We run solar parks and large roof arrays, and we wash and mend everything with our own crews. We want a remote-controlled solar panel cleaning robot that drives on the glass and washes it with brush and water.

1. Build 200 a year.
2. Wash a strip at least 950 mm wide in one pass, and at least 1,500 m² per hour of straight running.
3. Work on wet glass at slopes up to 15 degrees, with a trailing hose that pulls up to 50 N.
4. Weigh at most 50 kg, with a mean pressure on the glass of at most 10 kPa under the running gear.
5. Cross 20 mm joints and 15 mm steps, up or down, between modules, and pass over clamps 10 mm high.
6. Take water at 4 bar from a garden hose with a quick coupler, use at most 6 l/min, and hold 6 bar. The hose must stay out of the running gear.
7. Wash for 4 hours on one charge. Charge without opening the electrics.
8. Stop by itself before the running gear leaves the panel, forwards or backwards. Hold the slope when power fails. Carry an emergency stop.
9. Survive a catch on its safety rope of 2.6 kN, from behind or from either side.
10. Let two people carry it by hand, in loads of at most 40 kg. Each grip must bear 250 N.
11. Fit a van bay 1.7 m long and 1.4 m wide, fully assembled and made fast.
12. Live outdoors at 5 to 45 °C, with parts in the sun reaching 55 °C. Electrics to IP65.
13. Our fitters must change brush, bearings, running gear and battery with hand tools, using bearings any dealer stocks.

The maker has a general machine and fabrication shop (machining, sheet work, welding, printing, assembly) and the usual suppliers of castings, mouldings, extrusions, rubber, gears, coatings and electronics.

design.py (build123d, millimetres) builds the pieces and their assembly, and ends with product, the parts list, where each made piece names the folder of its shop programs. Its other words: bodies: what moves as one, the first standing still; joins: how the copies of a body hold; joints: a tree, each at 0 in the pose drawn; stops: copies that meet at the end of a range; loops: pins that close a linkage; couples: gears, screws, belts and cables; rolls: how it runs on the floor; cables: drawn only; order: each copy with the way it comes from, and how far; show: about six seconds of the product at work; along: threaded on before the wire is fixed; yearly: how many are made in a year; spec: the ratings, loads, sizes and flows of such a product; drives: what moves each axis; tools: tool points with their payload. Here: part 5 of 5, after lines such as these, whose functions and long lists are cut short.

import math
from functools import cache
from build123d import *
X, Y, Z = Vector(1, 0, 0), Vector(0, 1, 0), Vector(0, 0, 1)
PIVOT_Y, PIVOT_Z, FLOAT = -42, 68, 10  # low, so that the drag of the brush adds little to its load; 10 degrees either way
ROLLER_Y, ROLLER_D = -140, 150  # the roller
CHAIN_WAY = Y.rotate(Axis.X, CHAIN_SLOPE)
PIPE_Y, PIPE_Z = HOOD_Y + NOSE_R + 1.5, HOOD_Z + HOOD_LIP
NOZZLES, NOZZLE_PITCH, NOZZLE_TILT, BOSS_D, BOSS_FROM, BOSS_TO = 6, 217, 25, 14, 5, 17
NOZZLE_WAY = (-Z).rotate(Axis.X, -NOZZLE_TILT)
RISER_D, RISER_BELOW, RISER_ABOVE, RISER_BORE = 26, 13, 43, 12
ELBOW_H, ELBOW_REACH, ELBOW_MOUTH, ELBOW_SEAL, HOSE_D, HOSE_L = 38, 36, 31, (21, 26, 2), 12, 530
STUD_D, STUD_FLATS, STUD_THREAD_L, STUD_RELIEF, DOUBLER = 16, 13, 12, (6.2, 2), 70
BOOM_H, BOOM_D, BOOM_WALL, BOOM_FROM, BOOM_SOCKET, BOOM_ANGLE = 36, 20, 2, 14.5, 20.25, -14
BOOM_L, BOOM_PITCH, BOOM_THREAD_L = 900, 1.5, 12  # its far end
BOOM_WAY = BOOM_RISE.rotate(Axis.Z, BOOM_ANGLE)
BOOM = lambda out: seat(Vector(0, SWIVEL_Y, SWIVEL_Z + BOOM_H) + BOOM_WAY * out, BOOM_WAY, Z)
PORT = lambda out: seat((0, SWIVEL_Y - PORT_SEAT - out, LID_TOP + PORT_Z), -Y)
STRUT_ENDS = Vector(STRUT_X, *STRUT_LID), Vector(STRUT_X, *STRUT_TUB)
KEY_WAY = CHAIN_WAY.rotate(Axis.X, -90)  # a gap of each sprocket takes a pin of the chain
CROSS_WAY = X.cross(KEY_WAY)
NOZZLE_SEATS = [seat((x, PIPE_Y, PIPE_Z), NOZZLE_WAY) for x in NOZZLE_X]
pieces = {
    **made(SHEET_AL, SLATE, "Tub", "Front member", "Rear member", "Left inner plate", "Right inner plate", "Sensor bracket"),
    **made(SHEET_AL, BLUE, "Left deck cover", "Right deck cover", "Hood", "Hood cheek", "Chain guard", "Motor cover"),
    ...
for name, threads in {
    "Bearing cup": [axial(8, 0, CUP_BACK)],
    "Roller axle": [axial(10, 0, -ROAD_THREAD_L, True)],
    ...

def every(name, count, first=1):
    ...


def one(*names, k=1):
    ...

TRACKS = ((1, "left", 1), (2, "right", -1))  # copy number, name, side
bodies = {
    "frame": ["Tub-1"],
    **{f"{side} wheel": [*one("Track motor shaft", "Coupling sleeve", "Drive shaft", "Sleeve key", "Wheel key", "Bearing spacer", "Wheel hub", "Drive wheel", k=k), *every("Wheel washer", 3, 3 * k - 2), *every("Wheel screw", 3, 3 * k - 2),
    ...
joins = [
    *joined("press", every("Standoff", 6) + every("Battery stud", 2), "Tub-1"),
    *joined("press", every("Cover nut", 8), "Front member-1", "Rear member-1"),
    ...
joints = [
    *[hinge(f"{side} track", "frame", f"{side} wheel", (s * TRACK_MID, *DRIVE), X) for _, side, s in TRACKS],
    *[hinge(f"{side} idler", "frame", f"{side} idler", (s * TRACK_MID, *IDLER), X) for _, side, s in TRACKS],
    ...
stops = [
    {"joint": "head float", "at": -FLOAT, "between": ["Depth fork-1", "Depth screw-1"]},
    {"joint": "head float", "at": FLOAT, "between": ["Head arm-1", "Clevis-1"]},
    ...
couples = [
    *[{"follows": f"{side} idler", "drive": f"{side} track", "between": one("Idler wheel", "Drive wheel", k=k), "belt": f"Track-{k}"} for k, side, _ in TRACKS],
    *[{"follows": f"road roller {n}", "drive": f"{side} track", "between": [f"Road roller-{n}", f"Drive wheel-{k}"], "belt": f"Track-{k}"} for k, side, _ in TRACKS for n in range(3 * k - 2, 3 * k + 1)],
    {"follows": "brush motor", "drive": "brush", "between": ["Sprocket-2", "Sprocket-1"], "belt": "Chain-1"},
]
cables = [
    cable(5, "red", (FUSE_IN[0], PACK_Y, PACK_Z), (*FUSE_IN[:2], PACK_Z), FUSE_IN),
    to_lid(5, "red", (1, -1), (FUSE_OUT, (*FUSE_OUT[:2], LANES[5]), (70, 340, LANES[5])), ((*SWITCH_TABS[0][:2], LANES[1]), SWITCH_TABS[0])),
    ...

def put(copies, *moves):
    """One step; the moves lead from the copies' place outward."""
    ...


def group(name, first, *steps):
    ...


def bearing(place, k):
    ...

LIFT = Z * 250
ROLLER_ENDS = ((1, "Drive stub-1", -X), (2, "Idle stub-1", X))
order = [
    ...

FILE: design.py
    group(
        "lid", "Lid top-1", put("Hinge bar-1", Z * -30), put("@skirt", Z * -30), put("@stiffener", Z * -40), put("Lid gasket-1", Z * -40),
        put("Loom clip-2", Z * -40), put("Loom nut-1", Z * -40), put("Strut stud-1", X * 16, Z * -60), put("Strut nut-1", X * -20, Z * -40),
        put("@swivel", Z * 20), put(every("Flange screw", 4), Z * 130), put(one("Port fitting", "Port collar"), Y * -60, Z * 130),
        put(one("Main switch", "Main switch rocker", "Main switch flap"), Z * 160), put("Charging socket-1", Z * 160), put(every("Socket screw", 4), Z * 160), put(every("Socket screw nut", 4), Z * -50),
        put(one("Aerial socket", "Aerial"), Z * 160), put("Aerial nut-1", Z * -50), put(one("Latch case", "Latch handle"), Z * 160), put(one("Latch stirrup", "Latch cam"), Z * -50), put(every("Latch screw", 3), Z * -40),
        put(every("Hinge upper leaf", 2) + every("Hinge lower leaf", 2), Y * -20), put(every("Hinge screw", 4), Y * -30),
        put(one("Gas spring tube", "Gas spring rod"), X * 13, Z * -100), put("Strut circlip-1", X * 6, Z * -100), put("Strut stud-2", X * 25, Z * -60), put("Strut circlip-2", X * -20, Z * -60)),
    put("@lid", X * -(STUD_THREAD_L + 0.2), Y * -11, LIFT),
    put("Strut nut-2", X * 18, Z * -120),
    put(every("Hinge screw", 4, 5), Y * -60),
    group(
        "roller", "Roller brush-1",
        *[step for k, shaft, out in ROLLER_ENDS for step in (put(f"Roller hub-{k}", out * 60), put(shaft, out * 60))], put(every("Cross bolt", 2), CROSS_WAY * 130), put(every("Cross nut", 2), CROSS_WAY * -70)),
    group("cartridge", "Bearing cartridge-1", put(bearing("Brush", 1), X * 20), put(bearing("Brush", 3), X * -20)),
    group("drive plate", "Drive plate-1", put("@cartridge", X * 40), put(every("Retainer screw", 3), X * 20), put(every("Guard post", 2), X * -20), put(every("Post screw", 2), X * 30),
          put(one("Brush motor", "Brush motor shaft"), X * 60), put(every("Brush motor washer", 4), X * -70), put(every("Brush motor screw", 4), X * -70)),
    group("end plate", "End plate-1", put("Bearing cup-1", X * -20), put("Roller cup stud-1", X * 40), put("Roller cup nut-1", X * 30), put(bearing("Brush", 2), X * -20), put("Housing circlip-3", X * -20)),
    group("spray pipe", "Spray pipe-1", put("Riser-1", X * 650), put(every("Nozzle boss", NOZZLES), NOZZLE_WAY * 40), put("Pipe plug-1", X * 30), put("Pipe plug-2", X * -30)),
    group("hood", "Hood-1", put("Hood cheek-1", X * 20), put("Hood cheek-2", X * -20), put(every("Hood nut", 4), Y * -8, Z * -60), put("@spray pipe", Z * -90), put("Pipe screw-1", X * 20), put("Pipe screw-2", X * -20),
          put(every("Nozzle", NOZZLES), NOZZLE_WAY * 40), put("Elbow washer-1", Z * 40), put(one("Inlet elbow", "Elbow guide ring"), Z * 40)),
    group("motor cover", "Motor cover-1", put("Grommet-1", X * 20)),
    *[group(f"end block {k}", f"End block-{k}", put(every("End dowel", 2, 2 * k - 1), X * (20 * s))) for k, _, s in TRACKS],
    group(
        "head", "Beam-1", put(every("Head arm", 2), Y * 50), put(every("Depth fork", 2), Y * 40), put(every("Pivot bush", 2), X * 10, Y * 60), put(every("Pivot bush", 2, 3), X * -10, Y * 60), put("Arm grommet-1", X * 15, Z * -100),
        put("@end block 1", X * 150), put("@end block 2", X * -150),
        put(every("Beam washer", 2), Z * 20), put(every("Beam screw", 2), Z * 30), put("@drive plate", X * -160), put(every("End screw", 2, 3), X * -80), put("@motor cover", Z * 90), put(every("Beam screw", 2, 3), Z * 30),
        put("@roller", X * 75, Z * -160), put("@end plate", X * 50), put(every("End screw", 2), X * 40), put("Brush circlip-1", X * -70), put("Sprocket key-1", KEY_WAY * 6, X * -60), put(every("Sprocket", 2), X * -70),
        put("Sprocket screw-1", CHAIN_WAY * -120), put("Sprocket screw-2", CHAIN_WAY * 120), {"put": ["Chain-1"], "in_place": "threaded"}, put("Chain guard-1", X * -60), put(every("Guard screw", 2), X * -20),
        put("@hood", Y * -250 + Z * 100), put(every("Hood screw", 4), Y * 130), put(one("Short hood spacer", "Long hood spacer"), Y * -50, Z * -160), put("Cheek bolt-1", X * -42, Y * -70, Z * -180), put("Cheek nut-1", X * 30), put("Cheek screw-1", X * -70)),
    put("Head plug-1", Y * -100),
    put("@head", Z * 22, Y * -120),
    put("Pivot pin-1", X * -65, LIFT), put("Pivot pin-2", X * 65, LIFT),
    put(every("Pivot clip", 2), LIFT),
    group(
        "boom", "Swivel head-1", put("Boom-1", BOOM_WAY * 30), put("Swivel seal-1", Z * -40), put("Swivel seal-2", Z * 40), put(bearing("Swivel", 1), Z * -20), put(bearing("Swivel", 2), Z * 20),
        put("Hose coupler-1", BOOM_WAY * 30)),
    put("@boom", Z * 90),
    put("Swivel washer-1", Z * 20),
    put("Swivel screw-1", Z * 20),
    group("park lock", "Park bracket-1", put("Park dowel-1", Y * 20), put("Park washer-1", Y * 20), put("Park post-1", Y * 20), put("Park pivot screw-1", Y * 40), put(one("Park plunger", "Park pin"), Y * 40)),
    put("@park lock", Y * 20, LIFT),
    put(every("Park screw", 2), Y * 90),
]

product = {
    "name": "Solar panel cleaning robot",
    "yearly": 200,
    "pieces": pieces,
    "bodies": bodies,
    "joins": joins,
    "joints": joints,
    "stops": stops,
    "loops": [{"between": ["strut rod", "frame"], "at": list(STRUT_ENDS[1]), "axis": list(X)}],
    "couples": couples,
    "rolls": {"along": list(-Y), "wheels": [[f"{side} track", f"Drive wheel-{k}"] for k, side, _ in TRACKS], "driven_by": "left track"},
    "drives": [
        *[{"joint": f"{side} track", "by": one("Track motor", "Track motor shaft", k=k), "rated": 10.5, "peak": 21, "speed": 450, "brake": True} for k, side, _ in TRACKS],
        {"joint": "brush", "by": one("Brush motor", "Brush motor shaft"), "rated": 4.2, "peak": 8.4, "speed": 1800},
    ],
    "tools": [{"on": "Roller brush-1", "at": [0, ROLLER_Y, 0], "payload_kg": 0}],
    "cables": cables,
    "order": order,
    "show": [
        {"move": {"head float": FLOAT}, "seconds": 0.6},
        {"move": {"head float": 0, "brush": 360}, "seconds": 0.6},
        {"move": {"left track": 450, "right track": 450, "brush": 2880, "boom swivel": 90}, "seconds": 2.4, "steady": True},
        {"move": {"left track": 0, "right track": 0, "brush": 5400, "boom swivel": 200}, "seconds": 2.4, "steady": True},
    ],
    "spec": {
        "grams": 40000,
        "volts": 25.2, "watts": 160, "ip": 65, "run_hours": 4,  # mean draw while washing; the motors are rated 350 W together
        "loads": [
            {"on": "Handle-1", "newtons": 250, "way": list(Z)}, {"on": "Boom-1", "newtons": 50, "way": list(-Z)},
            *[{"on": "Tether eye-1", "newtons": 2600, "way": list(way)} for way in (Y, X)], {"in": "Spray pipe-1", "bar": 6}],
        "flows": [  # for washing, the jumper hose is pushed into the swivel's port and the hood's elbow
            {"of": "water", "bar": 4, "in": list(BOOM(BOOM_FROM + BOOM_L + 28).position), "out": list(PORT(20).position), "bore": 6},
            *[{"of": "water", "bar": 4, "in": [0, PIPE_Y + ELBOW_REACH - 2, PIPE_Z + RISER_ABOVE + ELBOW_H], "out": list((p * Pos(0, 0, BOSS_TO + 8)).position), "bore": 4} for p in NOZZLE_SEATS[::NOZZLES - 1]],
        ],
    },
}
